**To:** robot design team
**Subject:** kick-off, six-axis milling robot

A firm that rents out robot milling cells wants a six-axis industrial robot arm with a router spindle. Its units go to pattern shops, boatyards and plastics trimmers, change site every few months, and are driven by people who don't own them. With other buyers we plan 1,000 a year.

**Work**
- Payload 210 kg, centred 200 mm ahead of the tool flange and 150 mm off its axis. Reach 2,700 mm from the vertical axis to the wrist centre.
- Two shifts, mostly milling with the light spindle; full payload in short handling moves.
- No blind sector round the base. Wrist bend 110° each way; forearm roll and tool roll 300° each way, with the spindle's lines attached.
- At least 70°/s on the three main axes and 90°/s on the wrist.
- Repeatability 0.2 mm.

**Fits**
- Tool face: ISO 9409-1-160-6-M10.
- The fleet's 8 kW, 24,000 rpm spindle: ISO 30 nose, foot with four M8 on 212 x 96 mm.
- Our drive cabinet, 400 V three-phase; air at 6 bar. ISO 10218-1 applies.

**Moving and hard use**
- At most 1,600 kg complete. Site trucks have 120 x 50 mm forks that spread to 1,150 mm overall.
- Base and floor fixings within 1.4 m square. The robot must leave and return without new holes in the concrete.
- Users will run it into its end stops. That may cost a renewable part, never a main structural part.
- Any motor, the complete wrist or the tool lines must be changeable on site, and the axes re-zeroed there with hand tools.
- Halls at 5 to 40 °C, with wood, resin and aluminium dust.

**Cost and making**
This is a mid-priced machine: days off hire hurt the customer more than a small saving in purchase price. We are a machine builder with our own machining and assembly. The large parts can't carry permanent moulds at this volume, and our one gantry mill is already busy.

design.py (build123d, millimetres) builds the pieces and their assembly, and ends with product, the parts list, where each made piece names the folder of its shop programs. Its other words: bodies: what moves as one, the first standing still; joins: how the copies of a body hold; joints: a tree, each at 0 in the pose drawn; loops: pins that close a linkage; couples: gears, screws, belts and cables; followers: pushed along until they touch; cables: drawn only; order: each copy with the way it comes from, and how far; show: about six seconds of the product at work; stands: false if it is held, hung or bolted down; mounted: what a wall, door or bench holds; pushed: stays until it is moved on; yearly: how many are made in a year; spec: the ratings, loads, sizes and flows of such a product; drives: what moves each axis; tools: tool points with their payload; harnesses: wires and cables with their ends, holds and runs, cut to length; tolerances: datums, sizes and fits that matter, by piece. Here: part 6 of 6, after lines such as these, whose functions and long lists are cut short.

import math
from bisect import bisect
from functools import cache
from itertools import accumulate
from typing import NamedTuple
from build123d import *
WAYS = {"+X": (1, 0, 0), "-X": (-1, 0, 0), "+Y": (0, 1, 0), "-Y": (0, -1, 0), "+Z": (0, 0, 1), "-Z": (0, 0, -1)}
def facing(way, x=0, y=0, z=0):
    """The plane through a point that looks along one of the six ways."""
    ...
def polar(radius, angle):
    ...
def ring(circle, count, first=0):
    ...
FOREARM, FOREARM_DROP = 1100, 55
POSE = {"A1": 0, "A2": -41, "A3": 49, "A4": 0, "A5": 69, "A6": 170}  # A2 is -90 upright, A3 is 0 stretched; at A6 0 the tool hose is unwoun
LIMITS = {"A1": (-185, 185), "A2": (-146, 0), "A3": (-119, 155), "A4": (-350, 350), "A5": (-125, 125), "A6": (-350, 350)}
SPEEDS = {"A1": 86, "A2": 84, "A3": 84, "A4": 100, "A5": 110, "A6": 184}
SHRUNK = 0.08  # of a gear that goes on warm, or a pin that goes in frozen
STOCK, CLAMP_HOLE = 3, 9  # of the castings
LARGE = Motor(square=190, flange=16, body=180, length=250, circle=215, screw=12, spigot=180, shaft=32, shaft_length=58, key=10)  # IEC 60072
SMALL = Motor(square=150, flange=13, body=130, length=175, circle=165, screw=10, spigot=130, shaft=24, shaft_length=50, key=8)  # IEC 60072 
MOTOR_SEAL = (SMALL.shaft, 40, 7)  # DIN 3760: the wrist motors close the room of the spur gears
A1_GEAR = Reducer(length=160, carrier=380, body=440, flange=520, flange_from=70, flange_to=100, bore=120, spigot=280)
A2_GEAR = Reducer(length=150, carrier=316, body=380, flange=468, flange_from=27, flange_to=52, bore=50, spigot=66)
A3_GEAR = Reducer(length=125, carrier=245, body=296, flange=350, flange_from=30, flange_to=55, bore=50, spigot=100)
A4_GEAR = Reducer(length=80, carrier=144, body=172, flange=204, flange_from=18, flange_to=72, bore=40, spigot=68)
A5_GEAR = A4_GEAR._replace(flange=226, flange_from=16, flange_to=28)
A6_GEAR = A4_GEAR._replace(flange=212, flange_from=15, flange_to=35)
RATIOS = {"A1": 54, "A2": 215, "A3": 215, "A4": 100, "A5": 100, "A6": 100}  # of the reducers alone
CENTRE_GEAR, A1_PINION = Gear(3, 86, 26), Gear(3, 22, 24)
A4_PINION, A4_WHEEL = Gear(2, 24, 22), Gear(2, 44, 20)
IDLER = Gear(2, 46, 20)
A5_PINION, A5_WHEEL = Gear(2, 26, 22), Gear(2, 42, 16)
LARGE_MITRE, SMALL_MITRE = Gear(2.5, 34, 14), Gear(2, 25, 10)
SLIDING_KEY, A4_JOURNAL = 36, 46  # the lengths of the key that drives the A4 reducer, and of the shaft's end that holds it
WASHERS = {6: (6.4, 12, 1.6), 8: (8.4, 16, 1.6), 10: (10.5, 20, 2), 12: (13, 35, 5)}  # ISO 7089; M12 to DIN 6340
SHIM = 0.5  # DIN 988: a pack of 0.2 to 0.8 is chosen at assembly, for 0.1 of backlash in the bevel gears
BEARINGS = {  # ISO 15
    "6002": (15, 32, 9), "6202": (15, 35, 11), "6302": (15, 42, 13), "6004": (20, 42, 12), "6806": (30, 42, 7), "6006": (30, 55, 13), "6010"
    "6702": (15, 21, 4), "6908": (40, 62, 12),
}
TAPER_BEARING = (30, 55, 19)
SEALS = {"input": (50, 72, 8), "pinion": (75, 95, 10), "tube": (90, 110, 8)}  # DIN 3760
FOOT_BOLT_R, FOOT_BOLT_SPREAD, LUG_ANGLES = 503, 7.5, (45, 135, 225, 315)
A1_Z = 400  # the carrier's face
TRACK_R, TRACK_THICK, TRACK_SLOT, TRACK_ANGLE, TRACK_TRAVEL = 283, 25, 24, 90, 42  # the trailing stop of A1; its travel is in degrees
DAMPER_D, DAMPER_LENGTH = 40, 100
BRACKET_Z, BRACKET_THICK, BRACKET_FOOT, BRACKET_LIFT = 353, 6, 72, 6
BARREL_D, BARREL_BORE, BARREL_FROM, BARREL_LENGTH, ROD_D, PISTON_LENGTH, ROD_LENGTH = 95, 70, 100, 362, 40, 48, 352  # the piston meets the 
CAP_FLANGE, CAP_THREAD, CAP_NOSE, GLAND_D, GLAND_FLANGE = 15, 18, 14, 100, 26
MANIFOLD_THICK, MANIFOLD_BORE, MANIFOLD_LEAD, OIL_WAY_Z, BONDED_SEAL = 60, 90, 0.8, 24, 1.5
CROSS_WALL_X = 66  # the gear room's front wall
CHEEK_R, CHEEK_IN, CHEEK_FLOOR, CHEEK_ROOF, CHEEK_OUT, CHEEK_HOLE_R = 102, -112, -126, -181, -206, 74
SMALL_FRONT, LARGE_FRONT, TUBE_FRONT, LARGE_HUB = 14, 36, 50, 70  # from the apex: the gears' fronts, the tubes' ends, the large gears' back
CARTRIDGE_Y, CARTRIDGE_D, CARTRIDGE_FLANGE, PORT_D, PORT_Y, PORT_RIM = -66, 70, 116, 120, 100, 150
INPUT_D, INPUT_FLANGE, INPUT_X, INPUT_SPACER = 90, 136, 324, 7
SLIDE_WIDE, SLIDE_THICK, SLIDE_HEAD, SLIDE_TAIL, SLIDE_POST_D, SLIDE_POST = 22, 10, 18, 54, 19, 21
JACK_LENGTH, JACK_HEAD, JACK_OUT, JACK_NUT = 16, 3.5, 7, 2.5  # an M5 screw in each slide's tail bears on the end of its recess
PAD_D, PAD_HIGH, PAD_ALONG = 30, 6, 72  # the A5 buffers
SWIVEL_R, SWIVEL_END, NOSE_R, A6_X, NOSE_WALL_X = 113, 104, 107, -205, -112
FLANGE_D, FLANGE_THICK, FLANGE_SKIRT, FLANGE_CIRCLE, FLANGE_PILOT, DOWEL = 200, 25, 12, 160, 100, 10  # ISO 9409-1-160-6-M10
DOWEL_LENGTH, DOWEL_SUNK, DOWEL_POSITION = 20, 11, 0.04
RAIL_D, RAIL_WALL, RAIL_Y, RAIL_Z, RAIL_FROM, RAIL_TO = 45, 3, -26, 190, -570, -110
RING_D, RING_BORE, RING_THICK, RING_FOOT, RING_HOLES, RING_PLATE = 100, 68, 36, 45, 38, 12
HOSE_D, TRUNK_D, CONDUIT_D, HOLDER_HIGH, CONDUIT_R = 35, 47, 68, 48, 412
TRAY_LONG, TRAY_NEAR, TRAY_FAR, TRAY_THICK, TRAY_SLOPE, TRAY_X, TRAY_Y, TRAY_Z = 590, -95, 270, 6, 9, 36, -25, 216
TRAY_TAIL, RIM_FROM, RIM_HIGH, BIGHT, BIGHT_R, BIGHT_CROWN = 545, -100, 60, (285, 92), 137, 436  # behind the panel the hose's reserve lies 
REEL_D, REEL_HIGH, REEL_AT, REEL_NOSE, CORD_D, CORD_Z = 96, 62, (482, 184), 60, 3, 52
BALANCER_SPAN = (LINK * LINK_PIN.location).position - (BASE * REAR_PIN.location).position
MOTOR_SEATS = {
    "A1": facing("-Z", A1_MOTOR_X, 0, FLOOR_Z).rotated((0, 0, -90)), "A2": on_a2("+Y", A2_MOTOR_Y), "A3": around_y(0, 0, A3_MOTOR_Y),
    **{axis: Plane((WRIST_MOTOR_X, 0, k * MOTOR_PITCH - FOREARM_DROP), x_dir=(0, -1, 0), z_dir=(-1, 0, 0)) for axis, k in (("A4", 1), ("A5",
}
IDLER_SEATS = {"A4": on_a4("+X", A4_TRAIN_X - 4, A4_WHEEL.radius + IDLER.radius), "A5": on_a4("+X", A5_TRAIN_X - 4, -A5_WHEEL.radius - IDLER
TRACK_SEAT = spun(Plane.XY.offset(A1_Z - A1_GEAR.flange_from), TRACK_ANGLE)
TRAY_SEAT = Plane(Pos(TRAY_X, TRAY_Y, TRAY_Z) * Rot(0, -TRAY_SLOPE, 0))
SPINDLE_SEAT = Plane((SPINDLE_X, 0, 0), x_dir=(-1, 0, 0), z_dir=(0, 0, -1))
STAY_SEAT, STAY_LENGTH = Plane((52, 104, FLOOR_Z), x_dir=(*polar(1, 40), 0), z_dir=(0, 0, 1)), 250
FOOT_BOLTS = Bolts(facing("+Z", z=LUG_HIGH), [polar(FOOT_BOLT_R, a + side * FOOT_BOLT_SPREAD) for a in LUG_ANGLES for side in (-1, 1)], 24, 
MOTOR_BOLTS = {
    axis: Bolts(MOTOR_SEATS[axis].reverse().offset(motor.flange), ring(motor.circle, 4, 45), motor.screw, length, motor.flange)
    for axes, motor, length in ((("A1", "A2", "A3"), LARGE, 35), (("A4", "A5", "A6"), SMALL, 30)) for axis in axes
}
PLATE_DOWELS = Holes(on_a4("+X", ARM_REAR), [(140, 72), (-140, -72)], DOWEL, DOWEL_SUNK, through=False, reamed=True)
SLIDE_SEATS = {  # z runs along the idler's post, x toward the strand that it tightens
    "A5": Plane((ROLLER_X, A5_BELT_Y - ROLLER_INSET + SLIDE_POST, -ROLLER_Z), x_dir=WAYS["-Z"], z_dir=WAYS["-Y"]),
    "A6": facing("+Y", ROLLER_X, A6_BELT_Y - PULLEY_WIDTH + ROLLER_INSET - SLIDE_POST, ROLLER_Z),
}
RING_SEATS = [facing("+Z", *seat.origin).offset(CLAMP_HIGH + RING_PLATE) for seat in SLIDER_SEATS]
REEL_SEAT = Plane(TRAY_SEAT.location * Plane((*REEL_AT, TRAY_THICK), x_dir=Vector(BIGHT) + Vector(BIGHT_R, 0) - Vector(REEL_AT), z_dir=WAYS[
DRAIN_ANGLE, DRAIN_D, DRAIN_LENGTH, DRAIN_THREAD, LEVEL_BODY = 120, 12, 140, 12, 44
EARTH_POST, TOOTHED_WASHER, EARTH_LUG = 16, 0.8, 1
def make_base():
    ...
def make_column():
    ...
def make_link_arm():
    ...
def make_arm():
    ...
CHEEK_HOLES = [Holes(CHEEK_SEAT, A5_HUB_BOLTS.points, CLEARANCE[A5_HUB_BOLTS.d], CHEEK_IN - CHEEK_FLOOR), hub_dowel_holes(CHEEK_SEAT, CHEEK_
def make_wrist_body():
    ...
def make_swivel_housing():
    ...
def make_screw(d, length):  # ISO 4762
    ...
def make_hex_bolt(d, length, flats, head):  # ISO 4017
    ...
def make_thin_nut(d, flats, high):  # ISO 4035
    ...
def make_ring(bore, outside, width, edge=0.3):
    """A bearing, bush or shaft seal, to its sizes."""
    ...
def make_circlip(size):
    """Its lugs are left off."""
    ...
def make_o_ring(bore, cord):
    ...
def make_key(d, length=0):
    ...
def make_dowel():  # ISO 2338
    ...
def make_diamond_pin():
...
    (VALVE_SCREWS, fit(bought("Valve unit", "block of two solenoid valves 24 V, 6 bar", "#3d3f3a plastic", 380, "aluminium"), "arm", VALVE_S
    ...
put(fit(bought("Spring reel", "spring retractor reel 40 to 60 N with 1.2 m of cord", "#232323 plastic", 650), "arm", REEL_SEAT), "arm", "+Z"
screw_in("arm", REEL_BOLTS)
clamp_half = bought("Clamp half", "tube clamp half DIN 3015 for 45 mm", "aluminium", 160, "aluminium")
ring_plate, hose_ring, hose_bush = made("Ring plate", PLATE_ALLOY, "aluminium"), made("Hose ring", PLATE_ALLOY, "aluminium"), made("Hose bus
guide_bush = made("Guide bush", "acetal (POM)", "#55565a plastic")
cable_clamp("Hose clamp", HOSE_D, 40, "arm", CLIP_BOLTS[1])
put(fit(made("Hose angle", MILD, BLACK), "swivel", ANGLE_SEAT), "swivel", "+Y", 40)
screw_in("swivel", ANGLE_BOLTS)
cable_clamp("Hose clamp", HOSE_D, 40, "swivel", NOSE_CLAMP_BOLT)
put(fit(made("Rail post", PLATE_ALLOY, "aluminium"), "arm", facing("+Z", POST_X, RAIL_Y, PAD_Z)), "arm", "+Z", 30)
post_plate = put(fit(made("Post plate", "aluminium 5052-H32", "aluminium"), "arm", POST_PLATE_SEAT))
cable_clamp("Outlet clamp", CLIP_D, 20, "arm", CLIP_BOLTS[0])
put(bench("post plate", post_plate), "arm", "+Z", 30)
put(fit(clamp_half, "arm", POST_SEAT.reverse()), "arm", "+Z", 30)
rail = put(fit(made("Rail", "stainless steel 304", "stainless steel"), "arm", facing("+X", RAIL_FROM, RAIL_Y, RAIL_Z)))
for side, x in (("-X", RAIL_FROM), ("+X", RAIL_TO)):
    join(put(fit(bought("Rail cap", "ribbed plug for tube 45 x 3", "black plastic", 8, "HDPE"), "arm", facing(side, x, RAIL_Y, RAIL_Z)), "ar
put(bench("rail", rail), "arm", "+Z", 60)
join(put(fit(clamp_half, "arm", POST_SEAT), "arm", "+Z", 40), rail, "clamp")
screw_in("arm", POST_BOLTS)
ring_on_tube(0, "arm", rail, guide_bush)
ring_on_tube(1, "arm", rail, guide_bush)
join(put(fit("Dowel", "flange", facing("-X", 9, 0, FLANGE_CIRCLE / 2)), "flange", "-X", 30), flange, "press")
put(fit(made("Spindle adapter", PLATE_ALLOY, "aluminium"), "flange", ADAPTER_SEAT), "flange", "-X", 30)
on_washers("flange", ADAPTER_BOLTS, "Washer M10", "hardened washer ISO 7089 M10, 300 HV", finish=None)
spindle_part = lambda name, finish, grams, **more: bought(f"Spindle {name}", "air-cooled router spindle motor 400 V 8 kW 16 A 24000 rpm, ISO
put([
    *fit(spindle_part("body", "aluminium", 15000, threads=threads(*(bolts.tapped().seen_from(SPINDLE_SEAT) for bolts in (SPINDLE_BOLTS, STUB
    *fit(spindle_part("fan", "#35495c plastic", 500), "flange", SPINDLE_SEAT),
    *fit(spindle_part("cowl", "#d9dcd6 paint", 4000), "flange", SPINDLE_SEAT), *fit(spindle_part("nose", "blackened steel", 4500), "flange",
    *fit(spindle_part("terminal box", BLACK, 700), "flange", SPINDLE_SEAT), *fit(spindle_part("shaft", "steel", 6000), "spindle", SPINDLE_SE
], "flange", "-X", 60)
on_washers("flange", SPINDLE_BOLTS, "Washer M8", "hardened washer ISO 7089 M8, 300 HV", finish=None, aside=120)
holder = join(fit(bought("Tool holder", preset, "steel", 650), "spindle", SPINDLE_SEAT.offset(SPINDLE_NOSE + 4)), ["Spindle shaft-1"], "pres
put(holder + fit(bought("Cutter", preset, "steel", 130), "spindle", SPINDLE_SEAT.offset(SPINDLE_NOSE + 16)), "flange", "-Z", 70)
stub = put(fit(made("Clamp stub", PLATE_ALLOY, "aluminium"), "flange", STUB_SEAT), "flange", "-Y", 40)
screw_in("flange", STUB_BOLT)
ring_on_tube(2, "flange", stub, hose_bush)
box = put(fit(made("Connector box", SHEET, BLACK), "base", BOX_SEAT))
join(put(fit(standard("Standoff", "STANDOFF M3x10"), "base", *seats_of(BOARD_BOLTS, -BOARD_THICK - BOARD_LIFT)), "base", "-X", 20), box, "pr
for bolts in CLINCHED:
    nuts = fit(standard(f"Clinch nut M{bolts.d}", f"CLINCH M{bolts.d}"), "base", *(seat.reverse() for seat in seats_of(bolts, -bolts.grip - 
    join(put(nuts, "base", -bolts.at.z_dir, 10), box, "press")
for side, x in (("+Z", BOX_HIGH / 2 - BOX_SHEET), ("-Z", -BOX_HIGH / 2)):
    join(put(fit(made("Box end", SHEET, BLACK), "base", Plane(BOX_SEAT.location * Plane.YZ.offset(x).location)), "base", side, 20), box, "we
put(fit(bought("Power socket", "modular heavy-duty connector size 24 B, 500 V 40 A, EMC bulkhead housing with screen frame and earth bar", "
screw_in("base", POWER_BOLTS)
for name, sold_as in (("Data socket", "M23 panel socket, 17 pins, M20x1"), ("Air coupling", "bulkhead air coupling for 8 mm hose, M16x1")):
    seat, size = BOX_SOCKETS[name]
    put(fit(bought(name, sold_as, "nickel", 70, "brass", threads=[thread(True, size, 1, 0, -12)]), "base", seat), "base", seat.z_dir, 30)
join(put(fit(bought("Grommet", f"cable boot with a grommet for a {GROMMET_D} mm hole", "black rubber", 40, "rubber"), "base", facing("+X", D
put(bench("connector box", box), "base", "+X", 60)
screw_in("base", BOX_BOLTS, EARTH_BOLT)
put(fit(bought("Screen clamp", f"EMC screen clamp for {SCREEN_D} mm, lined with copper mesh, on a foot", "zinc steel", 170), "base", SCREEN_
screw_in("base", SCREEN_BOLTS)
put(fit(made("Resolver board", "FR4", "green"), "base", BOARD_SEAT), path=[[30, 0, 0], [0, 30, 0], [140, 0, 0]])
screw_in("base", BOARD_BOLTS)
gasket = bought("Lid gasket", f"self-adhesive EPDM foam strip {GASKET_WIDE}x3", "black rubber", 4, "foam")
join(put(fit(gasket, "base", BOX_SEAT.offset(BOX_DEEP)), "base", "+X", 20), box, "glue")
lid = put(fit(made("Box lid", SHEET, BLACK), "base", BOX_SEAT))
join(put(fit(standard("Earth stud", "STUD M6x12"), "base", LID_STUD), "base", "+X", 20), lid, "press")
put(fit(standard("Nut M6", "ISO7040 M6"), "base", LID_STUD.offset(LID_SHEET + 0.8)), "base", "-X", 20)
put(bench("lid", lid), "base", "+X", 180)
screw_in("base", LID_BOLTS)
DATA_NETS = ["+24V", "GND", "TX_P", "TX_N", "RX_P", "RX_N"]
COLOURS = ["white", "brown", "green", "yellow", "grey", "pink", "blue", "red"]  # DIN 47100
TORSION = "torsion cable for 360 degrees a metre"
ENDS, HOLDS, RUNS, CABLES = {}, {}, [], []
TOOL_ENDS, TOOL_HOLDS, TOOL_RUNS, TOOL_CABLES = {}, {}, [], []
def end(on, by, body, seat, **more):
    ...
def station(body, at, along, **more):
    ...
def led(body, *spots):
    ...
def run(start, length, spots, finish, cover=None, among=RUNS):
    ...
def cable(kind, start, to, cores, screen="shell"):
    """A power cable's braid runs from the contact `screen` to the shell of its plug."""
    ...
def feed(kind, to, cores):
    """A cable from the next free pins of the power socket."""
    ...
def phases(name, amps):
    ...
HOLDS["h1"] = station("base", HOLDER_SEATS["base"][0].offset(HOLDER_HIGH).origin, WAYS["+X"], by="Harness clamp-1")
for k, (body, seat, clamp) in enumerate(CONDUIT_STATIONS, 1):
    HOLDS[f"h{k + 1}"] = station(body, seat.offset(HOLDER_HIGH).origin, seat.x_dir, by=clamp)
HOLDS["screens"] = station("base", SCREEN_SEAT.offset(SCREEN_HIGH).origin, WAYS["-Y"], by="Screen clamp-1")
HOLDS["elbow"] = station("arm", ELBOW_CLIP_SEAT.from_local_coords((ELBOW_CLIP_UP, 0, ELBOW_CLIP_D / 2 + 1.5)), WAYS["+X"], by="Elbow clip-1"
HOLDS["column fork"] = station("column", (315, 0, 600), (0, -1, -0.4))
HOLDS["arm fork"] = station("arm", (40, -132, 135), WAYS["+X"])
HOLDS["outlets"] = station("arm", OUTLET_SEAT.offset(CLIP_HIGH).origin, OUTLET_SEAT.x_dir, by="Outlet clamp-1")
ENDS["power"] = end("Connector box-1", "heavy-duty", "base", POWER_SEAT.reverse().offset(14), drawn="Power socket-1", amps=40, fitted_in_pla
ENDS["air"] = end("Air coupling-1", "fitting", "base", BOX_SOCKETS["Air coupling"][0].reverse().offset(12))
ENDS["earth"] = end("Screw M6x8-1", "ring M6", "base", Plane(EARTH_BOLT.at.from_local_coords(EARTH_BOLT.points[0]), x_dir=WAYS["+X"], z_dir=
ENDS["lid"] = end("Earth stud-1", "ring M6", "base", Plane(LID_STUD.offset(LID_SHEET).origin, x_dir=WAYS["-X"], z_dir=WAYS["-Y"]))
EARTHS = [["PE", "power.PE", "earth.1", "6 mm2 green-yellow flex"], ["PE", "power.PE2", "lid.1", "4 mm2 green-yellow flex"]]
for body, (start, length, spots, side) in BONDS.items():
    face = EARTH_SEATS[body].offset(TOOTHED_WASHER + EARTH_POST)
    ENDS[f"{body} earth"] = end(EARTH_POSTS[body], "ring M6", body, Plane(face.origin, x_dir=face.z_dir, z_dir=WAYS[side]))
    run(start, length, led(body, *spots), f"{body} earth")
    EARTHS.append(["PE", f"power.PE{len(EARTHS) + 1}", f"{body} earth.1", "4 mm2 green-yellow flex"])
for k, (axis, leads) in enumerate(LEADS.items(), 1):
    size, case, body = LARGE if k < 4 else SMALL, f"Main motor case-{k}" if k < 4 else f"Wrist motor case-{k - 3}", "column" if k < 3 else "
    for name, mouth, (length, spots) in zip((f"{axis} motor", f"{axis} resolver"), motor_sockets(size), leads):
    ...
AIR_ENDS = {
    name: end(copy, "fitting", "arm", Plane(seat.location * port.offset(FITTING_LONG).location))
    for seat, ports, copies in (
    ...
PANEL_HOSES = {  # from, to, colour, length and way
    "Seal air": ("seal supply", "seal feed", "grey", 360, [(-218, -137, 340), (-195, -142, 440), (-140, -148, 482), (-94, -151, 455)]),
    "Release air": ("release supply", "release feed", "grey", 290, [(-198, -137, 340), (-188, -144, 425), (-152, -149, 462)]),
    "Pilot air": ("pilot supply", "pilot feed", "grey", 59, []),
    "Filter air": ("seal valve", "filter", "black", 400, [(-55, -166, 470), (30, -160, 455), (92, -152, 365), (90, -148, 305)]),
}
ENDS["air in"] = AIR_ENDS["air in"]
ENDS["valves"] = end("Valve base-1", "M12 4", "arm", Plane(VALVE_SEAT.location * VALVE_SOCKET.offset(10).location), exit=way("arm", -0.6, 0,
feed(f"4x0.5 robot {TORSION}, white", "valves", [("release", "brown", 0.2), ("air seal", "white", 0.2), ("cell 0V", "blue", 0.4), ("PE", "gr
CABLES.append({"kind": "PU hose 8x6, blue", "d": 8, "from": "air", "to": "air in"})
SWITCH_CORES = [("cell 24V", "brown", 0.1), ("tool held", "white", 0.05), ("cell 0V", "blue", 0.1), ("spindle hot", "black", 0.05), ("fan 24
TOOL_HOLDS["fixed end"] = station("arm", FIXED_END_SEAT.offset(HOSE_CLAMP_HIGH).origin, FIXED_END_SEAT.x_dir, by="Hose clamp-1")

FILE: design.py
TOOL_HOLDS["nose"] = station("swivel", NOSE_CLAMP_SEAT.offset(HOSE_CLAMP_HIGH).origin, NOSE_CLAMP_SEAT.x_dir, by="Hose clamp-2")
TOOL_HOLDS["tool ring"] = station("flange", RING_SEATS[2].offset(RING_FOOT).origin, WAYS["-X"], by="Hose bush-1")
for (name, by), (x, y, _) in zip((("spindle", "M23"), ("switches", "M12 8"), ("release", "fitting"), ("air seal", "fitting")), SPINDLE_SOCKETS):
    TOOL_ENDS[name] = end("Spindle terminal box-1", by, "flange", Plane(SPINDLE_SEAT.location * facing("-Z", x, y, SPINDLE_BOX[2]).location))
TOOL_ENDS["spindle"]["fitted_in_place"] = True  # its housing goes on once the cable is drawn through the hose
for name, kind, cores, y, lengths in (
    ("spindle", f"4x4 screened robot {TORSION}, orange", phases("spindle", 16), -4, (65, 89)), ("switches", f"6x0.5 robot {TORSION}, grey", SWITCH_CORES, 20, (96, 120)),
):
    mouth, by = Plane(FIXED_END_SEAT.location * facing("+X", -PLUG_AHEAD, y, PLUG_HIGH).location), TOOL_ENDS[name]["by"]
    pair = {"by": by, "body": "arm", "at": point("arm", *mouth.origin)}
    ENDS[f"{name} outlet"] = {**pair, "out": way("arm", *-mouth.z_dir), "mates": f"Tool.{name} plug"}
    TOOL_ENDS[f"{name} plug"] = {**pair, "out": way("arm", *mouth.z_dir), "mates": f"Robot.{name} outlet"}
    run("outlets", lengths[0], [], f"{name} outlet")
    run(f"{name} plug", lengths[1], [], "fixed end", among=TOOL_RUNS)
    feed(kind, f"{name} outlet", cores)
    TOOL_CABLES.append(cable(kind, f"{name} plug", name, [[net, str(pin), str(pin), *core] for pin, (net, *core) in enumerate(cores, 1)]))
for name, colour, length, spots in (
    ("air seal", "black", 770, [(-120, -165, 258), (-230, -170, 268), (-330, -130, 285), (-390, -60, 318), (-375, 20, 322), (-300, 85, 280), (-220, 118, 240)]),
    ("release", "grey", 660, [(-240, -150, 350), (-340, -105, 330), (-380, -45, 335), (-355, 30, 338), (-290, 85, 295), (-220, 118, 250)]),
):
    TOOL_ENDS[f"{name} valve"] = AIR_ENDS[f"{name} valve"]
    run(f"{name} valve", length, led("arm", *spots), "fixed end", among=TOOL_RUNS)
    TOOL_CABLES.append({"kind": f"PU hose 8x6, {colour}", "d": 8, "from": f"{name} valve", "to": name})
# The hose is clamped on the tray, behind the swivel and at the tool, and slides through both rings on the rail. A4 and A5 draw it out of its bight;
# the spring reel's cord, tied into a corrugation at the crown of the bight, draws it back. A6 winds the last length round the swivel's nose.
HOSE, HOSE_Z = "dark blue conduit 26", TRAY_THICK + HOSE_D / 2 + 1
on_tray = lambda *spots: led("arm", *map(TRAY_SEAT.from_local_coords, spots))
bight = [(60, 222, HOSE_Z + 4), *(tuple(Vector(*BIGHT, HOSE_Z) + Vector(polar(BIGHT_R, angle))) for angle in range(90, -91, -45)), (100, -45, HOSE_Z), (-80, -38, 42), (-230, -20, 80), (-340, -6, 112)]
behind_wrist = [*(tuple(seat.offset(RING_FOOT).origin) for seat in RING_SEATS[1::-1]), (-670, -15, 260), (-735, 0, 230), (-810, 35, 170), (-860, 75, 95), (-900, 115, 10), (-930, 135, -60)]
round_nose = [(-155, 220, -65), (-200, 245, 20), (-205, 240, 145), (-175, 195, 225), (-115, 90, 260), (-90, 0, 235), (-100, -100, 160), (-155, -150, 90)]
run("fixed end", 2450, on_tray(*bight) + led("arm", *behind_wrist), "nose", HOSE, TOOL_RUNS)
run("nose", 1050, led("swivel", *round_nose), "tool ring", HOSE, TOOL_RUNS)  # it stands off the nose by what A6 has still to wind on
noose = [(BIGHT_CROWN + u, BIGHT[1], HOSE_Z + w) for u, w in ring(HOSE_D, 8)]
CORD = [point("arm", *REEL_SEAT.from_local_coords((REEL_NOSE - 8, 0, CORD_Z))), *on_tray(*noose[1:], *noose[:2])]
run("tool ring", 465, led("flange", (-175, -160, 70), (-250, -115, 140), (-245, -65, 235)), "spindle", among=TOOL_RUNS)
for name, length, aside in (("switches", 730, 0), ("release", 760, 18), ("air seal", 780, 36)):
    loop = [(-260, -150, 105), (-350, -100, 210), (-345, -50, 315), (-280, -10, 355), (-205, 5, 305)]
    run("tool ring", length, led("flange", *((x - aside / 3, y + aside, z) for x, y, z in loop)), name, among=TOOL_RUNS)

HARNESSES = [
    {"name": "Robot", "after": "Resolver board-1", "ends": ENDS, "holds": HOLDS, "runs": RUNS, "cables": CABLES, "wires": EARTHS},
    {"name": "Tool", "after": "Resolver board-1", "ends": TOOL_ENDS, "holds": TOOL_HOLDS, "runs": TOOL_RUNS, "cables": TOOL_CABLES},
    *(
        {
            "name": name, "after": "Resolver board-1", "ends": {port: AIR_ENDS[port] for port in (start, to)}, "runs": [[start, length, *led("arm", *spots), to]],
            "cables": [{"kind": f"PU hose 8x6, {colour}", "d": 8, "from": start, "to": to}],
        } for name, (start, to, colour, length, spots) in PANEL_HOSES.items()
    ),
    {
        "name": "Data", "after": "Resolver board-1",
        "ends": {"J7": {"board": "Resolver board-1", "ref": "J7", "keyed": "lead length"}, "data": end("Data socket-1", "lead", "base", BOX_SOCKETS["Data socket"][0].reverse().offset(12), pitch=2)},
        "runs": [{"via": ["J7", 90, "data"], "cover": "twisted"}],
        "wires": [[net, f"J7.{pin}", f"data.{pin}", f"AWG24 {colour}", 0.5 if pin < 3 else 0.05] for pin, (net, colour) in enumerate(zip(DATA_NETS, COLOURS), 1)],
    },
]

if __name__ == "__main__":
    assembly = Compound(children=[
        *[place * make_floor_plate() for place in PLACES["Floor plate"]],  # Floor plate
        PLACES["Base"][0] * make_base(),  # Base-1
        *[place * make_base_guard() for place in PLACES["Base guard"]],  # Base guard
        PLACES["Stop track"][0] * make_stop_track(),  # Stop track-1
        PLACES["Drag block"][0] * make_drag_block(),  # Drag block-1
        *[place * make_pin_washer() for place in PLACES["Pin washer"]],  # Pin washer
        PLACES["A1 centre gear"][0] * make_wheel("A1 centre gear"),  # A1 centre gear-1
        PLACES["Column"][0] * make_column(),  # Column-1
        PLACES["Cable tube"][0] * make_cable_tube(),  # Cable tube-1
        *[place * make_gauge_cartridge() for place in PLACES["Gauge cartridge"]],  # Gauge cartridge
        PLACES["A1 pinion"][0] * make_wheel("A1 pinion"),  # A1 pinion-1
        PLACES["Link arm"][0] * make_link_arm(),  # Link arm-1
        *[place * make_pivot_pin() for place in PLACES["Pivot pin"]],  # Pivot pin
        *[place * make_pin_spacer() for place in PLACES["Pin spacer"]],  # Pin spacer
        PLACES["Hose guard"][0] * make_hose_guard(),  # Hose guard-1
        PLACES["Hub guard"][0] * make_hub_guard(),  # Hub guard-1
        *[place * make_stop_buffer() for place in PLACES["Stop buffer"]],  # Stop buffer
        *[place * make_stop_pin() for place in PLACES["Stop pin"]],  # Stop pin
        PLACES["Piston rod"][0] * make_piston_rod(),  # Piston rod-1
        PLACES["Piston"][0] * make_piston(),  # Piston-1
        PLACES["Balancer barrel"][0] * make_balancer_barrel(),  # Balancer barrel-1
        PLACES["Manifold"][0] * make_manifold(),  # Manifold-1
        PLACES["Balancer cap"][0] * make_balancer_cap(),  # Balancer cap-1
        PLACES["Balancer gland"][0] * make_balancer_gland(),  # Balancer gland-1
        PLACES["Arm"][0] * make_arm(),  # Arm-1
        *[place * make_idler_pin() for place in PLACES["Idler pin"]],  # Idler pin
        PLACES["Elbow cap"][0] * make_elbow_cap(),  # Elbow cap-1
        PLACES["A4 shaft"][0] * make_shaft("A4 shaft"),  # A4 shaft-1
        PLACES["Bevel cartridge"][0] * make_bevel_cartridge(),  # Bevel cartridge-1
        PLACES["Cross tube"][0] * make_shaft("Cross tube"),  # Cross tube-1
        *[place * make_shaft("Cross shaft") for place in PLACES["Cross shaft"]],  # Cross shaft
        PLACES["A5 shaft"][0] * make_shaft("A5 shaft"),  # A5 shaft-1
        PLACES["Input housing"][0] * make_input_housing(),  # Input housing-1
        PLACES["A6 shaft"][0] * make_shaft("A6 shaft"),  # A6 shaft-1
        PLACES["A5 stub"][0] * make_shaft("A5 stub"),  # A5 stub-1
        PLACES["A6 stub"][0] * make_shaft("A6 stub"),  # A6 stub-1
        PLACES["Swivel housing"][0] * make_swivel_housing(),  # Swivel housing-1
        PLACES["Tool flange"][0] * make_tool_flange(),  # Tool flange-1
        PLACES["Wrist body"][0] * make_wrist_body(),  # Wrist body-1
        PLACES["Port cover"][0] * make_port_cover(),  # Port cover-1
        PLACES["Wrist flange"][0] * make_wrist_flange(),  # Wrist flange-1
        *[place * make_tension_stud() for place in PLACES["Tension stud"]],  # Tension stud
        *[place * make_tension_slide() for place in PLACES["Tension slide"]],  # Tension slide
        PLACES["Pressure ring"][0] * make_pressure_ring(),  # Pressure ring-1
        PLACES["Cover bridge"][0] * make_cover_bridge(),  # Cover bridge-1
        PLACES["Gauge holder"][0] * make_gauge_holder(),  # Gauge holder-1
        PLACES["Wrist cover"][0] * make_wrist_cover(),  # Wrist cover-1
        PLACES["Inspection cap"][0] * make_inspection_cap(),  # Inspection cap-1
        PLACES["A4 wheel"][0] * make_wheel("A4 wheel"),  # A4 wheel-1
        PLACES["A5 wheel"][0] * make_wheel("A5 wheel"),  # A5 wheel-1
        *[place * make_wheel("Idler gear") for place in PLACES["Idler gear"]],  # Idler gear
        PLACES["Motor plate"][0] * make_motor_plate(),  # Motor plate-1
        PLACES["A4 pinion"][0] * make_wheel("A4 pinion"),  # A4 pinion-1
        PLACES["A5 pinion"][0] * make_wheel("A5 pinion"),  # A5 pinion-1
        PLACES["Pocket plate"][0] * make_pocket_plate(),  # Pocket plate-1
        *[place * make_fork_pocket() for place in PLACES["Fork pocket"]],  # Fork pocket
        PLACES["Valve tray"][0] * make_valve_tray(),  # Valve tray-1
        PLACES["Rail post"][0] * make_rail_post(),  # Rail post-1
        PLACES["Post plate"][0] * make_post_plate(),  # Post plate-1
        PLACES["Hose angle"][0] * make_hose_angle(),  # Hose angle-1
        PLACES["Rail"][0] * make_rail(),  # Rail-1
        *[place * make_hose_ring() for place in PLACES["Hose ring"]],  # Hose ring
        PLACES["Hose bush"][0] * make_hose_bush(),  # Hose bush-1
        *[place * make_guide_bush() for place in PLACES["Guide bush"]],  # Guide bush
        PLACES["Conduit bracket"][0] * make_conduit_bracket(),  # Conduit bracket-1
        *[place * make_ring_plate() for place in PLACES["Ring plate"]],  # Ring plate
        PLACES["Spindle adapter"][0] * make_spindle_adapter(),  # Spindle adapter-1
        PLACES["Clamp stub"][0] * make_clamp_stub(),  # Clamp stub-1
        PLACES["Connector box"][0] * make_connector_box(),  # Connector box-1
        PLACES["Resolver board"][0] * make_resolver_board(),  # Resolver board-1
        PLACES["Box lid"][0] * make_box_lid(),  # Box lid-1
        *[place * make_box_end() for place in PLACES["Box end"]],  # Box end
        PLACES["Outrigger plate"][0] * make_outrigger_plate(),  # Outrigger plate-1
        PLACES["Outrigger"][0] * make_outrigger(),  # Outrigger-1
        *[place * make_conduit_holder(TRUNK_D) for place in PLACES["Harness clamp"]],  # Harness clamp
        *[place * make_hex_bolt(FOOT_BOLTS.d, FOOT_BOLTS.length, 36, 15) for place in PLACES["Foot bolt"]],  # Foot bolt
        *[place * make_anchor() for place in PLACES["Anchor"]],  # Anchor
        *[place * make_ring(*WASHERS[6]) for place in PLACES["Washer"]],  # Washer
        *[place * make_ring(*WASHERS[8]) for place in PLACES["Washer M8"]],  # Washer M8
        *[place * make_ring(*WASHERS[10]) for place in PLACES["Washer M10"]],  # Washer M10
        PLACES["A1 reducer case"][0] * make_reducer_case(A1_GEAR, "A1"),  # A1 reducer case-1
        PLACES["A1 reducer carrier"][0] * make_reducer_carrier(A1_GEAR),  # A1 reducer carrier-1
        PLACES["A1 reducer input"][0] * make_reducer_input("A1"),  # A1 reducer input-1
        *[place * make_main_bearing(A1_GEAR) for place in PLACES["A1 main bearing"]],  # A1 main bearing
        *[place * make_cycloid_disc(A1_GEAR) for place in PLACES["A1 cycloid disc"]],  # A1 cycloid disc
        *[place * make_crank(A1_GEAR) for place in PLACES["A1 crank"]],  # A1 crank
        *[place * make_round((10, 12), (DAMPER_D, DAMPER_LENGTH - 5), (DAMPER_D - 16, 5), start=-12) for place in PLACES["Crash damper"]],  # Crash damper
        *[place * make_ring(*WASHERS[12]) for place in PLACES["Drag washer"]],  # Drag washer
        PLACES["O-ring 412"][0] * make_o_ring(412, 4),  # O-ring 412-1
        PLACES["Seal 90"][0] * make_ring(*SEALS["tube"]),  # Seal 90-1
        *[place * make_plug(16, 21, 10) for place in PLACES["Oil plug"]],  # Oil plug
        PLACES["Vent plug"][0] * make_round((16, 10), (21, 5), (14, 6), (20, 8), start=-10),  # Vent plug-1
        PLACES["Drain pipe"][0] * make_ring(DRAIN_D - 4, DRAIN_D, DRAIN_LENGTH),  # Drain pipe-1
        PLACES["Level gauge"][0] * make_level_gauge(),  # Level gauge-1
        PLACES["Drain plug"][0] * make_plug(DRAIN_D, 17, 10),  # Drain plug-1
        *[place * make_ring(8.4, 15, TOOTHED_WASHER, 0.1) for place in PLACES["Toothed washer"]],  # Toothed washer
        *[place * make_spacer(6, 13, EARTH_POST, 8) for place in PLACES["Earth post"]],  # Earth post
        PLACES["Seal 75"][0] * make_ring(*SEALS["pinion"]),  # Seal 75-1
        *[place * make_motor_case(LARGE) for place in PLACES["Main motor case"]],  # Main motor case
        *[place * make_motor_rotor(LARGE) for place in PLACES["Main motor rotor"]],  # Main motor rotor
        *[place * make_motor_stator(LARGE) for place in PLACES["Main motor stator"]],  # Main motor stator
        *[place * make_motor_brake(LARGE) for place in PLACES["Main motor brake"]],  # Main motor brake
        *[place * make_ring(LARGE.shaft, LARGE.shaft + 28, 13) for place in PLACES["Main motor bearing"]],  # Main motor bearing
        *[place * make_ring(LARGE.shaft + 1, 64, 9) for place in PLACES["Main motor resolver"]],  # Main motor resolver
        PLACES["Harness stay"][0] * make_spacer(8, 30, STAY_LENGTH, 12),  # Harness stay-1
        *[place * make_conduit_holder() for place in PLACES["Conduit holder"]],  # Conduit holder
        *[place * make_ring(*SEALS["input"]) for place in PLACES["Seal 50"]],  # Seal 50
        PLACES["A2 reducer case"][0] * make_reducer_case(A2_GEAR, "A2"),  # A2 reducer case-1
        PLACES["A2 reducer carrier"][0] * make_reducer_carrier(A2_GEAR),  # A2 reducer carrier-1
        PLACES["A2 reducer input"][0] * make_reducer_input("A2"),  # A2 reducer input-1
        *[place * make_main_bearing(A2_GEAR) for place in PLACES["A2 main bearing"]],  # A2 main bearing
        *[place * make_cycloid_disc(A2_GEAR) for place in PLACES["A2 cycloid disc"]],  # A2 cycloid disc
        *[place * make_crank(A2_GEAR) for place in PLACES["A2 crank"]],  # A2 crank
        PLACES["O-ring 230"][0] * make_o_ring(230, 3),  # O-ring 230-1
        PLACES["O-ring 65"][0] * make_o_ring(65, 3),  # O-ring 65-1
        PLACES["O-ring 39"][0] * make_o_ring(39, 3),  # O-ring 39-1
        *[place * make_o_ring(85, 3) for place in PLACES["O-ring 85"]],  # O-ring 85

        *[place * make_rod_end() for place in PLACES["Rod end"]],  # Rod end
        *[place * make_accumulator() for place in PLACES["Accumulator"]],  # Accumulator
        PLACES["Pressure gauge"][0] * make_pressure_gauge(),  # Pressure gauge-1
        PLACES["Filling coupling"][0] * make_round((12, 12), (17, 10), (20, 22), start=-12),  # Filling coupling-1
        PLACES["Burst plug"][0] * make_round((12, 12), (18, 8), start=-12),  # Burst plug-1
        PLACES["Breather"][0] * make_round((5, 5), (9, 8), start=-5),  # Breather-1
        *[place * make_ring(18.7, 26, BONDED_SEAL) for place in PLACES["Bonded seal 18"]],  # Bonded seal 18
        *[place * make_ring(12.7, 18, BONDED_SEAL) for place in PLACES["Bonded seal 12"]],  # Bonded seal 12
        PLACES["Piston seal"][0] * make_ring(*SEAL_RINGS["Piston seal"]),  # Piston seal-1
        *[place * make_ring(*SEAL_RINGS["Piston band"]) for place in PLACES["Piston band"]],  # Piston band
        PLACES["Buffer seal"][0] * make_ring(*SEAL_RINGS["Buffer seal"]),  # Buffer seal-1
        PLACES["Rod seal"][0] * make_ring(*SEAL_RINGS["Rod seal"]),  # Rod seal-1
        *[place * make_ring(*SEAL_RINGS["Rod band"]) for place in PLACES["Rod band"]],  # Rod band
        PLACES["Wiper"][0] * make_ring(*SEAL_RINGS["Wiper"]),  # Wiper-1
        PLACES["Back-up ring 70"][0] * make_ring(*SEAL_RINGS["Back-up ring 70"]),  # Back-up ring 70-1
        *[place * make_ring(*SEAL_RINGS["Back-up ring 90"]) for place in PLACES["Back-up ring 90"]],  # Back-up ring 90
        PLACES["Bearing 6010"][0] * make_ring(*BEARINGS["6010"]),  # Bearing 6010-1
        *[place * make_round((CLAMP_HOLE + 0.1, 10), (12, 2), start=-10) for place in PLACES["Hole plug"]],  # Hole plug
        PLACES["A3 reducer case"][0] * make_reducer_case(A3_GEAR, "A3"),  # A3 reducer case-1
        PLACES["A3 reducer carrier"][0] * make_reducer_carrier(A3_GEAR),  # A3 reducer carrier-1
        PLACES["A3 reducer input"][0] * make_reducer_input("A3"),  # A3 reducer input-1
        *[place * make_main_bearing(A3_GEAR) for place in PLACES["A3 main bearing"]],  # A3 main bearing
        *[place * make_cycloid_disc(A3_GEAR) for place in PLACES["A3 cycloid disc"]],  # A3 cycloid disc
        *[place * make_crank(A3_GEAR) for place in PLACES["A3 crank"]],  # A3 crank
        PLACES["O-ring 150"][0] * make_o_ring(150, 3),  # O-ring 150-1
        PLACES["Bearing 6006"][0] * make_ring(*BEARINGS["6006"]),  # Bearing 6006-1
        PLACES["Spacer"][0] * make_ring(30.1, 36, 10),  # Spacer-1
        *[place * make_key(15) for place in PLACES["Key"]],  # Key
        *[place * make_mitre_gear(LARGE_MITRE, 30, LARGE_FRONT, 53, LARGE_HUB) for place in PLACES["Large mitre gear"]],  # Large mitre gear
        PLACES["Pulley 30"][0] * make_pulley(30, True),  # Pulley 30-1
        *[place * make_mitre_gear(SMALL_MITRE, 15, SMALL_FRONT, 30, LARGE_FRONT) for place in PLACES["Small mitre gear"]],  # Small mitre gear
        PLACES["Pulley 15"][0] * make_pulley(15, True),  # Pulley 15-1
        PLACES["Plain pulley 30"][0] * make_pulley(30, False),  # Plain pulley 30-1
        PLACES["Plain pulley 15"][0] * make_pulley(15, False),  # Plain pulley 15-1
        *[place * make_idler_pulley() for place in PLACES["Idler pulley"]],  # Idler pulley
        *[place * make_key(30) for place in PLACES["Key 8x5"]],  # Key 8x5
        PLACES["Key 14x6"][0] * make_key(50),  # Key 14x6-1
        PLACES["Sliding key"][0] * make_key(50, SLIDING_KEY),  # Sliding key-1
        *[place * make_ring(*BEARINGS["6202"]) for place in PLACES["Bearing 6202"]],  # Bearing 6202
        *[place * make_ring(*BEARINGS["6302"]) for place in PLACES["Bearing 6302"]],  # Bearing 6302
        *[place * make_ring(*TAPER_BEARING) for place in PLACES["Taper bearing"]],  # Taper bearing
        PLACES["Feeler 13"][0] * make_feeler(13),  # Feeler 13-1
        *[place * make_feeler(31) for place in PLACES["Feeler 31"]],  # Feeler 31
        PLACES["Feeler 43"][0] * make_feeler(43),  # Feeler 43-1
        PLACES["A5 sleeve"][0] * make_spline_sleeve("A5"),  # A5 sleeve-1
        PLACES["A6 sleeve"][0] * make_spline_sleeve("A6"),  # A6 sleeve-1
        PLACES["Circlip 55"][0] * make_circlip(55),  # Circlip 55-1
        PLACES["Circlip 42"][0] * make_circlip(42),  # Circlip 42-1
        PLACES["Circlip 15"][0] * make_circlip(15),  # Circlip 15-1
        PLACES["A5 spacer"][0] * make_ring(30.1, 34, 6),  # A5 spacer-1
        PLACES["Gear spacer"][0] * make_ring(30.1, 36, INPUT_SPACER),  # Gear spacer-1
        PLACES["Input shim"][0] * make_ring(INPUT_D + 0.1, 110, SHIM, 0.0),  # Input shim-1
        PLACES["Cartridge shim"][0] * make_ring(CARTRIDGE_D + 0.1, 90, SHIM, 0.0),  # Cartridge shim-1
        PLACES["Bearing 6702"][0] * make_ring(*BEARINGS["6702"]),  # Bearing 6702-1
        *[place * make_ring(*BEARINGS["6908"]) for place in PLACES["Bearing 6908"]],  # Bearing 6908
        PLACES["A5 reducer case"][0] * make_reducer_case(A5_GEAR, "A5"),  # A5 reducer case-1
        *[place * make_reducer_carrier(A4_GEAR) for place in PLACES["Wrist reducer carrier"]],  # Wrist reducer carrier
        PLACES["A5 reducer input"][0] * make_reducer_input("A5"),  # A5 reducer input-1
        *[place * make_main_bearing(A4_GEAR) for place in PLACES["Wrist main bearing"]],  # Wrist main bearing
        *[place * make_cycloid_disc(A4_GEAR) for place in PLACES["Wrist cycloid disc"]],  # Wrist cycloid disc
        *[place * make_crank(A4_GEAR) for place in PLACES["Wrist crank"]],  # Wrist crank
        *[place * make_o_ring(76, 2) for place in PLACES["O-ring 76"]],  # O-ring 76
        PLACES["Bearing 6004"][0] * make_ring(*BEARINGS["6004"]),  # Bearing 6004-1
        PLACES["A6 reducer case"][0] * make_reducer_case(A6_GEAR, "A6"),  # A6 reducer case-1
        PLACES["A6 reducer input"][0] * make_reducer_input("A6"),  # A6 reducer input-1
        PLACES["Flange plug"][0] * make_round((16 + SHRUNK, 8), (20, 1.5), start=-8),  # Flange plug-1
        PLACES["O-ring 116"][0] * make_o_ring(116, 2),  # O-ring 116-1
        PLACES["A4 reducer case"][0] * make_reducer_case(A4_GEAR, "A4"),  # A4 reducer case-1
        PLACES["A4 reducer input"][0] * make_reducer_input("A4"),  # A4 reducer input-1
        *[place * make_round((6, 9), (PAD_D, PAD_HIGH), start=-9) for place in PLACES["Wrist buffer"]],  # Wrist buffer
        *[place * make_belt() for place in PLACES["Belt"]],  # Belt
        *[place * make_hex_bolt(5, JACK_LENGTH, 8, JACK_HEAD) for place in PLACES["Jack screw"]],  # Jack screw
        *[place * make_thin_nut(5, 8, JACK_NUT) for place in PLACES["Jack nut"]],  # Jack nut
        PLACES["Small washer"][0] * make_ring(6.4, 11, WASHERS[6][2]),  # Small washer-1
        *[place * make_ring(*BEARINGS["6806"]) for place in PLACES["Bearing 6806"]],  # Bearing 6806
        PLACES["Wheel spacer"][0] * make_ring(50.1, 58, 6),  # Wheel spacer-1
        *[place * make_ring(*BEARINGS["6002"]) for place in PLACES["Bearing 6002"]],  # Bearing 6002
        *[place * make_ring(8.4, 24, 2) for place in PLACES["Idler washer"]],  # Idler washer
        *[place * make_motor_case(SMALL) for place in PLACES["Wrist motor case"]],  # Wrist motor case
        *[place * make_motor_rotor(SMALL) for place in PLACES["Wrist motor rotor"]],  # Wrist motor rotor
        *[place * make_motor_stator(SMALL) for place in PLACES["Wrist motor stator"]],  # Wrist motor stator
        *[place * make_motor_brake(SMALL) for place in PLACES["Wrist motor brake"]],  # Wrist motor brake
        *[place * make_ring(SMALL.shaft, SMALL.shaft + 28, 13) for place in PLACES["Wrist motor bearing"]],  # Wrist motor bearing
        *[place * make_ring(SMALL.shaft + 1, 64, 9) for place in PLACES["Wrist motor resolver"]],  # Wrist motor resolver
        *[place * make_ring(*MOTOR_SEAL) for place in PLACES["Wrist motor seal"]],  # Wrist motor seal
        PLACES["Coupling"][0] * make_coupling(),  # Coupling-1
        PLACES["Coupling hub"][0] * make_coupling_hub(),  # Coupling hub-1
        PLACES["Hub shim"][0] * make_ring(15.1, 21, 1, 0.1),  # Hub shim-1
        PLACES["Valve unit"][0] * make_valve_unit(),  # Valve unit-1
        PLACES["Valve base"][0] * make_valve_base(),  # Valve base-1
        PLACES["Air block"][0] * make_air_block(),  # Air block-1
        PLACES["Air slide"][0] * make_air_slide(),  # Air slide-1
        *[place * make_air_fitting() for place in PLACES["Air fitting"]],  # Air fitting
        PLACES["Regulator"][0] * make_regulator(),  # Regulator-1
        PLACES["Air filter"][0] * make_air_filter(),  # Air filter-1
        PLACES["Spring reel"][0] * make_spring_reel(),  # Spring reel-1
        *[place * make_ring(8.4, 20, BRACKET_LIFT) for place in PLACES["Bracket spacer"]],  # Bracket spacer
        *[place * make_conduit_holder(HOSE_D, HOSE_CLAMP_HIGH) for place in PLACES["Hose clamp"]],  # Hose clamp
        PLACES["Outlet clamp"][0] * make_conduit_holder(CLIP_D, CLIP_HIGH),  # Outlet clamp-1
        PLACES["Elbow clip"][0] * make_elbow_clip(),  # Elbow clip-1
        *[place * make_lock_nut(8, 13, 9.2) for place in PLACES["Nut M8"]],  # Nut M8
        *[place * make_clamp_half() for place in PLACES["Clamp half"]],  # Clamp half

        *[place * make_round((RAIL_D - 2 * RAIL_WALL + 0.1, 12), (RAIL_D, 3), start=-12) for place in PLACES["Rail cap"]],  # Rail cap
        *[place * make_dowel() for place in PLACES["Dowel"]],  # Dowel
        *[place * make_diamond_pin() for place in PLACES["Diamond pin"]],  # Diamond pin
        PLACES["Spindle body"][0] * make_spindle_body(),  # Spindle body-1
        PLACES["Spindle cowl"][0] * make_spindle_cowl(),  # Spindle cowl-1
        PLACES["Spindle fan"][0] * make_spindle_fan(),  # Spindle fan-1
        PLACES["Spindle nose"][0] * make_spindle_nose(),  # Spindle nose-1
        PLACES["Spindle terminal box"][0] * make_spindle_box(),  # Spindle terminal box-1
        PLACES["Spindle shaft"][0] * make_spindle_shaft(),  # Spindle shaft-1
        PLACES["Tool holder"][0] * make_tool_holder(),  # Tool holder-1
        PLACES["Cutter"][0] * make_cutter(),  # Cutter-1
        *[place * make_standoff() for place in PLACES["Standoff"]],  # Standoff
        *[place * make_clinch_nut(5) for place in PLACES["Clinch nut M5"]],  # Clinch nut M5
        *[place * make_clinch_nut(4) for place in PLACES["Clinch nut M4"]],  # Clinch nut M4
        *[place * make_clinch_nut(6) for place in PLACES["Clinch nut M6"]],  # Clinch nut M6
        PLACES["Power socket"][0] * make_power_socket(),  # Power socket-1
        PLACES["Screen clamp"][0] * make_screen_clamp(),  # Screen clamp-1
        PLACES["Data socket"][0] * make_round_socket(20),  # Data socket-1
        PLACES["Air coupling"][0] * make_round_socket(16),  # Air coupling-1
        PLACES["Grommet"][0] * make_grommet(),  # Grommet-1
        PLACES["Lid gasket"][0] * make_lid_gasket(),  # Lid gasket-1
        PLACES["Earth stud"][0] * make_round((6, 12)),  # Earth stud-1
        PLACES["Nut M6"][0] * make_lock_nut(6, 10, 7),  # Nut M6-1
        *[place * make_screw(3, 6) for place in PLACES["Screw M3x6"]],  # Screw M3x6
        *[place * make_screw(4, 10) for place in PLACES["Screw M4x10"]],  # Screw M4x10
        *[place * make_screw(5, 10) for place in PLACES["Screw M5x10"]],  # Screw M5x10
        *[place * make_screw(5, 12) for place in PLACES["Screw M5x12"]],  # Screw M5x12
        *[place * make_screw(5, 16) for place in PLACES["Screw M5x16"]],  # Screw M5x16
        *[place * make_screw(5, 40) for place in PLACES["Screw M5x40"]],  # Screw M5x40
        PLACES["Screw M6x8"][0] * make_screw(6, 8),  # Screw M6x8-1
        *[place * make_screw(6, 10) for place in PLACES["Screw M6x10"]],  # Screw M6x10
        *[place * make_screw(6, 12) for place in PLACES["Screw M6x12"]],  # Screw M6x12
        *[place * make_screw(6, 14) for place in PLACES["Screw M6x14"]],  # Screw M6x14
        *[place * make_screw(6, 16) for place in PLACES["Screw M6x16"]],  # Screw M6x16
        *[place * make_screw(6, 20) for place in PLACES["Screw M6x20"]],  # Screw M6x20
        *[place * make_screw(6, 22) for place in PLACES["Screw M6x22"]],  # Screw M6x22
        *[place * make_screw(6, 25) for place in PLACES["Screw M6x25"]],  # Screw M6x25
        *[place * make_screw(8, 16) for place in PLACES["Screw M8x16"]],  # Screw M8x16
        *[place * make_screw(8, 20) for place in PLACES["Screw M8x20"]],  # Screw M8x20
        *[place * make_screw(8, 25) for place in PLACES["Screw M8x25"]],  # Screw M8x25
        *[place * make_screw(8, 30) for place in PLACES["Screw M8x30"]],  # Screw M8x30
        *[place * make_screw(8, 35) for place in PLACES["Screw M8x35"]],  # Screw M8x35
        *[place * make_screw(8, 40) for place in PLACES["Screw M8x40"]],  # Screw M8x40
        *[place * make_screw(8, 45) for place in PLACES["Screw M8x45"]],  # Screw M8x45
        *[place * make_screw(8, 55) for place in PLACES["Screw M8x55"]],  # Screw M8x55
        *[place * make_screw(8, 70) for place in PLACES["Screw M8x70"]],  # Screw M8x70
        *[place * make_screw(8, 160) for place in PLACES["Screw M8x160"]],  # Screw M8x160
        PLACES["Screw M10x16"][0] * make_screw(10, 16),  # Screw M10x16-1
        *[place * make_screw(10, 30) for place in PLACES["Screw M10x30"]],  # Screw M10x30
        *[place * make_screw(10, 35) for place in PLACES["Screw M10x35"]],  # Screw M10x35
        *[place * make_screw(10, 40) for place in PLACES["Screw M10x40"]],  # Screw M10x40
        *[place * make_screw(12, 30) for place in PLACES["Screw M12x30"]],  # Screw M12x30
        *[place * make_screw(12, 35) for place in PLACES["Screw M12x35"]],  # Screw M12x35
        *[place * make_screw(12, 45) for place in PLACES["Screw M12x45"]],  # Screw M12x45
        *[place * make_screw(12, 50) for place in PLACES["Screw M12x50"]],  # Screw M12x50
        *[place * make_screw(12, 60) for place in PLACES["Screw M12x60"]],  # Screw M12x60
        *[place * make_screw(12, 180) for place in PLACES["Screw M12x180"]],  # Screw M12x180
        *[place * make_screw(16, 40) for place in PLACES["Screw M16x40"]],  # Screw M16x40
        *[place * make_screw(16, 45) for place in PLACES["Screw M16x45"]],  # Screw M16x45
        *[place * make_screw(16, 55) for place in PLACES["Screw M16x55"]],  # Screw M16x55
        *[place * make_screw(16, 60) for place in PLACES["Screw M16x60"]],  # Screw M16x60
        *[place * make_screw(16, 80) for place in PLACES["Screw M16x80"]],  # Screw M16x80
        *[place * make_screw(16, 90) for place in PLACES["Screw M16x90"]],  # Screw M16x90
    ])


def hinge(name, on, moves, at, axis, **more):
    return {"name": name, "type": "hinge", "on": on, "moves": moves, "at": point(moves, *at), "axis": way(moves, *WAYS[axis]), **more}


def slide(name, on, moves, at, axis, travel):
    return hinge(name, on, moves, at, axis, type="slide", range=travel)


def main_axis(name, on, moves, axis):
    return hinge(name, on, moves, (0, 0, 0), axis, range=[limit - POSE[name] for limit in LIMITS[name]])


def runs(name, on, at, axis):
    return hinge(name, on, name, at, axis)


def couple(follows, drive, ratio, *between, **more):
    return {"follows": follows, "drive": drive, **({"ratio": ratio} if ratio else {}), "between": list(between), **more}


def drive(axis, kind, copy, rated, peak):
    return {"joint": axis, "by": [f"{kind} motor case-{copy}", f"{kind} motor rotor-{copy}"], "rated": rated, "peak": peak, "speed": SPEEDS[axis], "brake": True}


def pin_positions(*sets):
    """The locating pins' holes are reamed, and held to a close position."""
    seats = [seat for holes in sets if holes.reamed and holes.d == DOWEL for seat in seats_of(holes, -holes.depth / 2)]
    return {"features": [{"at": [round(v, 3) for v in seat.origin], "d": DOWEL, "size": "H7", "position": DOWEL_POSITION} for seat in seats]}


STROKE = [math.ceil(BARREL_FROM + CAP_THREAD - PISTON_Z), math.floor(GLAND_Z - PISTON_LENGTH - PISTON_Z)]
product = {
    "name": "Six-axis industrial robot, 210 kg at 2,700 mm, with router spindle",
    "yearly": 1000,
    "pieces": PIECES,
    "bodies": BODIES,
    "joins": JOINS,
    "joints": [
        main_axis("A1", "base", "column", "-Z"),
        main_axis("A2", "column", "link", "-Y"),
        main_axis("A3", "link", "arm", "-Y"),
        main_axis("A4", "arm", "wrist", "+X"),
        main_axis("A5", "wrist", "swivel", "-Y"),
        main_axis("A6", "swivel", "flange", "+X"),
        runs("A1 input", "column", (0, 0, A1_Z), "-Z"),
        runs("A1 rotor", "column", MOTOR_SEATS["A1"].origin, "-Z"),
        runs("A2 rotor", "column", MOTOR_SEATS["A2"].origin, "-Y"),
        runs("A3 rotor", "arm", MOTOR_SEATS["A3"].origin, "-Y"),
        runs("A4 shaft", "arm", (CROSS_WALL_X, 0, -FOREARM_DROP), "+X"),
        runs("A4 idler", "arm", IDLER_SEATS["A4"].offset(14).origin, "+X"),
        runs("A4 rotor", "arm", MOTOR_SEATS["A4"].origin, "+X"),
        runs("A5 input", "wrist", (0, CHEEK_IN, 0), "-Y"),
        runs("A5 cross", "wrist", CARTRIDGE_SEAT.origin, "-Y"),
        runs("A5 shaft", "wrist", A5_STUB_SEAT.offset(33).origin, "+X"),
        runs("A5 idler", "arm", IDLER_SEATS["A5"].offset(14).origin, "+X"),
        runs("A5 rotor", "arm", MOTOR_SEATS["A5"].origin, "+X"),
        runs("A6 input", "swivel", (NOSE_WALL_X, 0, 0), "+X"),
        runs("A6 through", "swivel", (0, CHEEK_IN, 0), "-Y"),
        runs("A6 cross", "wrist", CARTRIDGE_SEAT.origin, "-Y"),
        runs("A6 rotor", "wrist", A5_STUB_SEAT.origin, "+X"),
        *(runs(f"{axis} roller", "wrist", seat.offset(SLIDE_POST + 5).origin, "-Y") for axis, seat in SLIDE_SEATS.items()),
        runs("spindle", "flange", SPINDLE_SEAT.origin, "-Z"),
        hinge("trailing stop", "base", "trailing stop", TRACK_SEAT.offset(TRACK_THICK / 2).origin, "-Z", range=[-TRACK_TRAVEL, TRACK_TRAVEL]),
        hinge("balancer pivot", "column", "barrel", (0, 0, 0), "+Y"),
        slide("balancer stroke", "barrel", "rod", (0, 0, BARREL_END), "+Z", STROKE),
    ],
    "loops": [{"between": ["rod", "link"], "at": point("rod", 0, 0, BALANCER_SPAN.length), "axis": [0, 1, 0]}],
    "followers": [{"joint": "trailing stop", "between": ["Crash damper-1", "Column-1"], "pushed": True}],
    "couples": [
        couple("A1 input", "A1", RATIOS["A1"], "A1 reducer input-1", "A1 reducer carrier-1", unit=True),
        couple("A1 rotor", "A1 input", -CENTRE_GEAR.teeth / A1_PINION.teeth, "A1 pinion-1", "A1 centre gear-1"),
        couple("A2 rotor", "A2", -RATIOS["A2"], "A2 reducer input-1", "A2 reducer case-1", unit=True),
        couple("A3 rotor", "A3", -RATIOS["A3"], "A3 reducer input-1", "A3 reducer case-1", unit=True),
        couple("A4 shaft", "A4", -RATIOS["A4"], "A4 reducer input-1", "A4 reducer case-1", unit=True),
        couple("A4 idler", "A4 shaft", -A4_WHEEL.teeth / IDLER.teeth, "Idler gear-1", "A4 wheel-1"),
        couple("A4 rotor", "A4 idler", -IDLER.teeth / A4_PINION.teeth, "A4 pinion-1", "Idler gear-1"),
        couple("A5 input", "A5", -RATIOS["A5"], "A5 reducer input-1", "A5 reducer case-1", unit=True),
        couple("A5 cross", "A5 input", None, "Pulley 30-1", "Plain pulley 30-1", belt="Belt-1"),
        couple("A5 roller", "A5 input", None, "Idler pulley-1", "Plain pulley 30-1", belt="Belt-1"),
        couple("A5 shaft", "A5 cross", -1, "Large mitre gear-2", "Large mitre gear-1"),
        couple("A5 idler", "A5 shaft", -A5_WHEEL.teeth / IDLER.teeth, "Idler gear-2", "A5 wheel-1"),
        couple("A5 rotor", "A5 idler", -IDLER.teeth / A5_PINION.teeth, "A5 pinion-1", "Idler gear-2"),
        couple("A6 input", "A6", RATIOS["A6"], "A6 reducer input-1", "Wrist reducer carrier-2", unit=True),
        couple("A6 through", "A6 input", 1, "Small mitre gear-3", "Small mitre gear-4"),
        couple("A6 cross", "A6 through", None, "Pulley 15-1", "Plain pulley 15-1", belt="Belt-2"),
        couple("A6 roller", "A6 through", None, "Idler pulley-2", "Plain pulley 15-1", belt="Belt-2"),
        couple("A6 rotor", "A6 cross", -1, "Small mitre gear-2", "Small mitre gear-1"),
    ],
    # Rated: what the motor holds without end (27 or 11 N m) times the ratio, less a fifth for the reducer and a tenth for the wrist's train; at A4 and A5, the reducer's rating.
    # At top speed the motors give this for the seconds that a move takes, and 60% of it without end. The peaks are the drives' current limits.
    # A2 is rated without the balancer. The A6 motor turns with A5 as well as with A4
    "drives": [
        drive("A1", "Main", 1, 4550, 12000), drive("A2", "Main", 2, 4640, 13000), drive("A3", "Main", 3, 4640, 12000),
        drive("A4", "Wrist", 1, 1050, 2600), drive("A5", "Wrist", 2, 1050, 2600) | {"with": "A4"}, drive("A6", "Wrist", 3, 790, 2200) | {"with": "A4"},
        {"joint": "spindle", "by": ["Spindle body-1", "Spindle shaft-1"], "rated": 6.4, "peak": 8, "speed": 144000},
    ],
    "tools": [{"on": "Tool flange-1", "at": point("flange", 0, 0, 0), "payload_kg": 210}],
    "cables": [{"d": CORD_D, "finish": "black plastic", "through": [["arm", spot] for spot in CORD]}],
    "harnesses": HARNESSES,
    "order": ORDER,
    "show": [
        {"move": {"A2": -22, "A3": 14, "A5": -30}, "seconds": 1},
        {"move": {"A1": -28, "A2": -20, "A3": 38, "A5": -95, "spindle": 720}, "seconds": 1.2},
        {"move": {"A1": 28, "A4": 25, "A6": -25, "spindle": 3600}, "seconds": 1.8, "steady": True},
        {"move": {"A1": 10, "A2": -75, "A3": 60, "A4": -60, "A5": -25, "A6": 70, "spindle": 4320}, "seconds": 1.4},
        {"move": {"A1": 0, "A2": 0, "A3": 0, "A4": 0, "A5": 0, "A6": 0}, "seconds": 1.2},
    ],
    "tolerances": {
        "Arm": pin_positions(PLATE_DOWELS), "Motor plate": pin_positions(MOTOR_PLATE_PINS), "Wrist flange": pin_positions(*A4_FLANGE_HOLES),
        "Wrist body": pin_positions(*CHEEK_HOLES), "Tool flange": pin_positions(*FLANGE_HOLES),
    },
    "stands": False,
    "mounted": [f"Floor plate-{k + 1}" for k in range(len(LUG_ANGLES))],
    "spec": {"grams": 1396000, "volts": 400, "mates": [["Tool flange-1", f"PCD {FLANGE_CIRCLE}"]]},
}
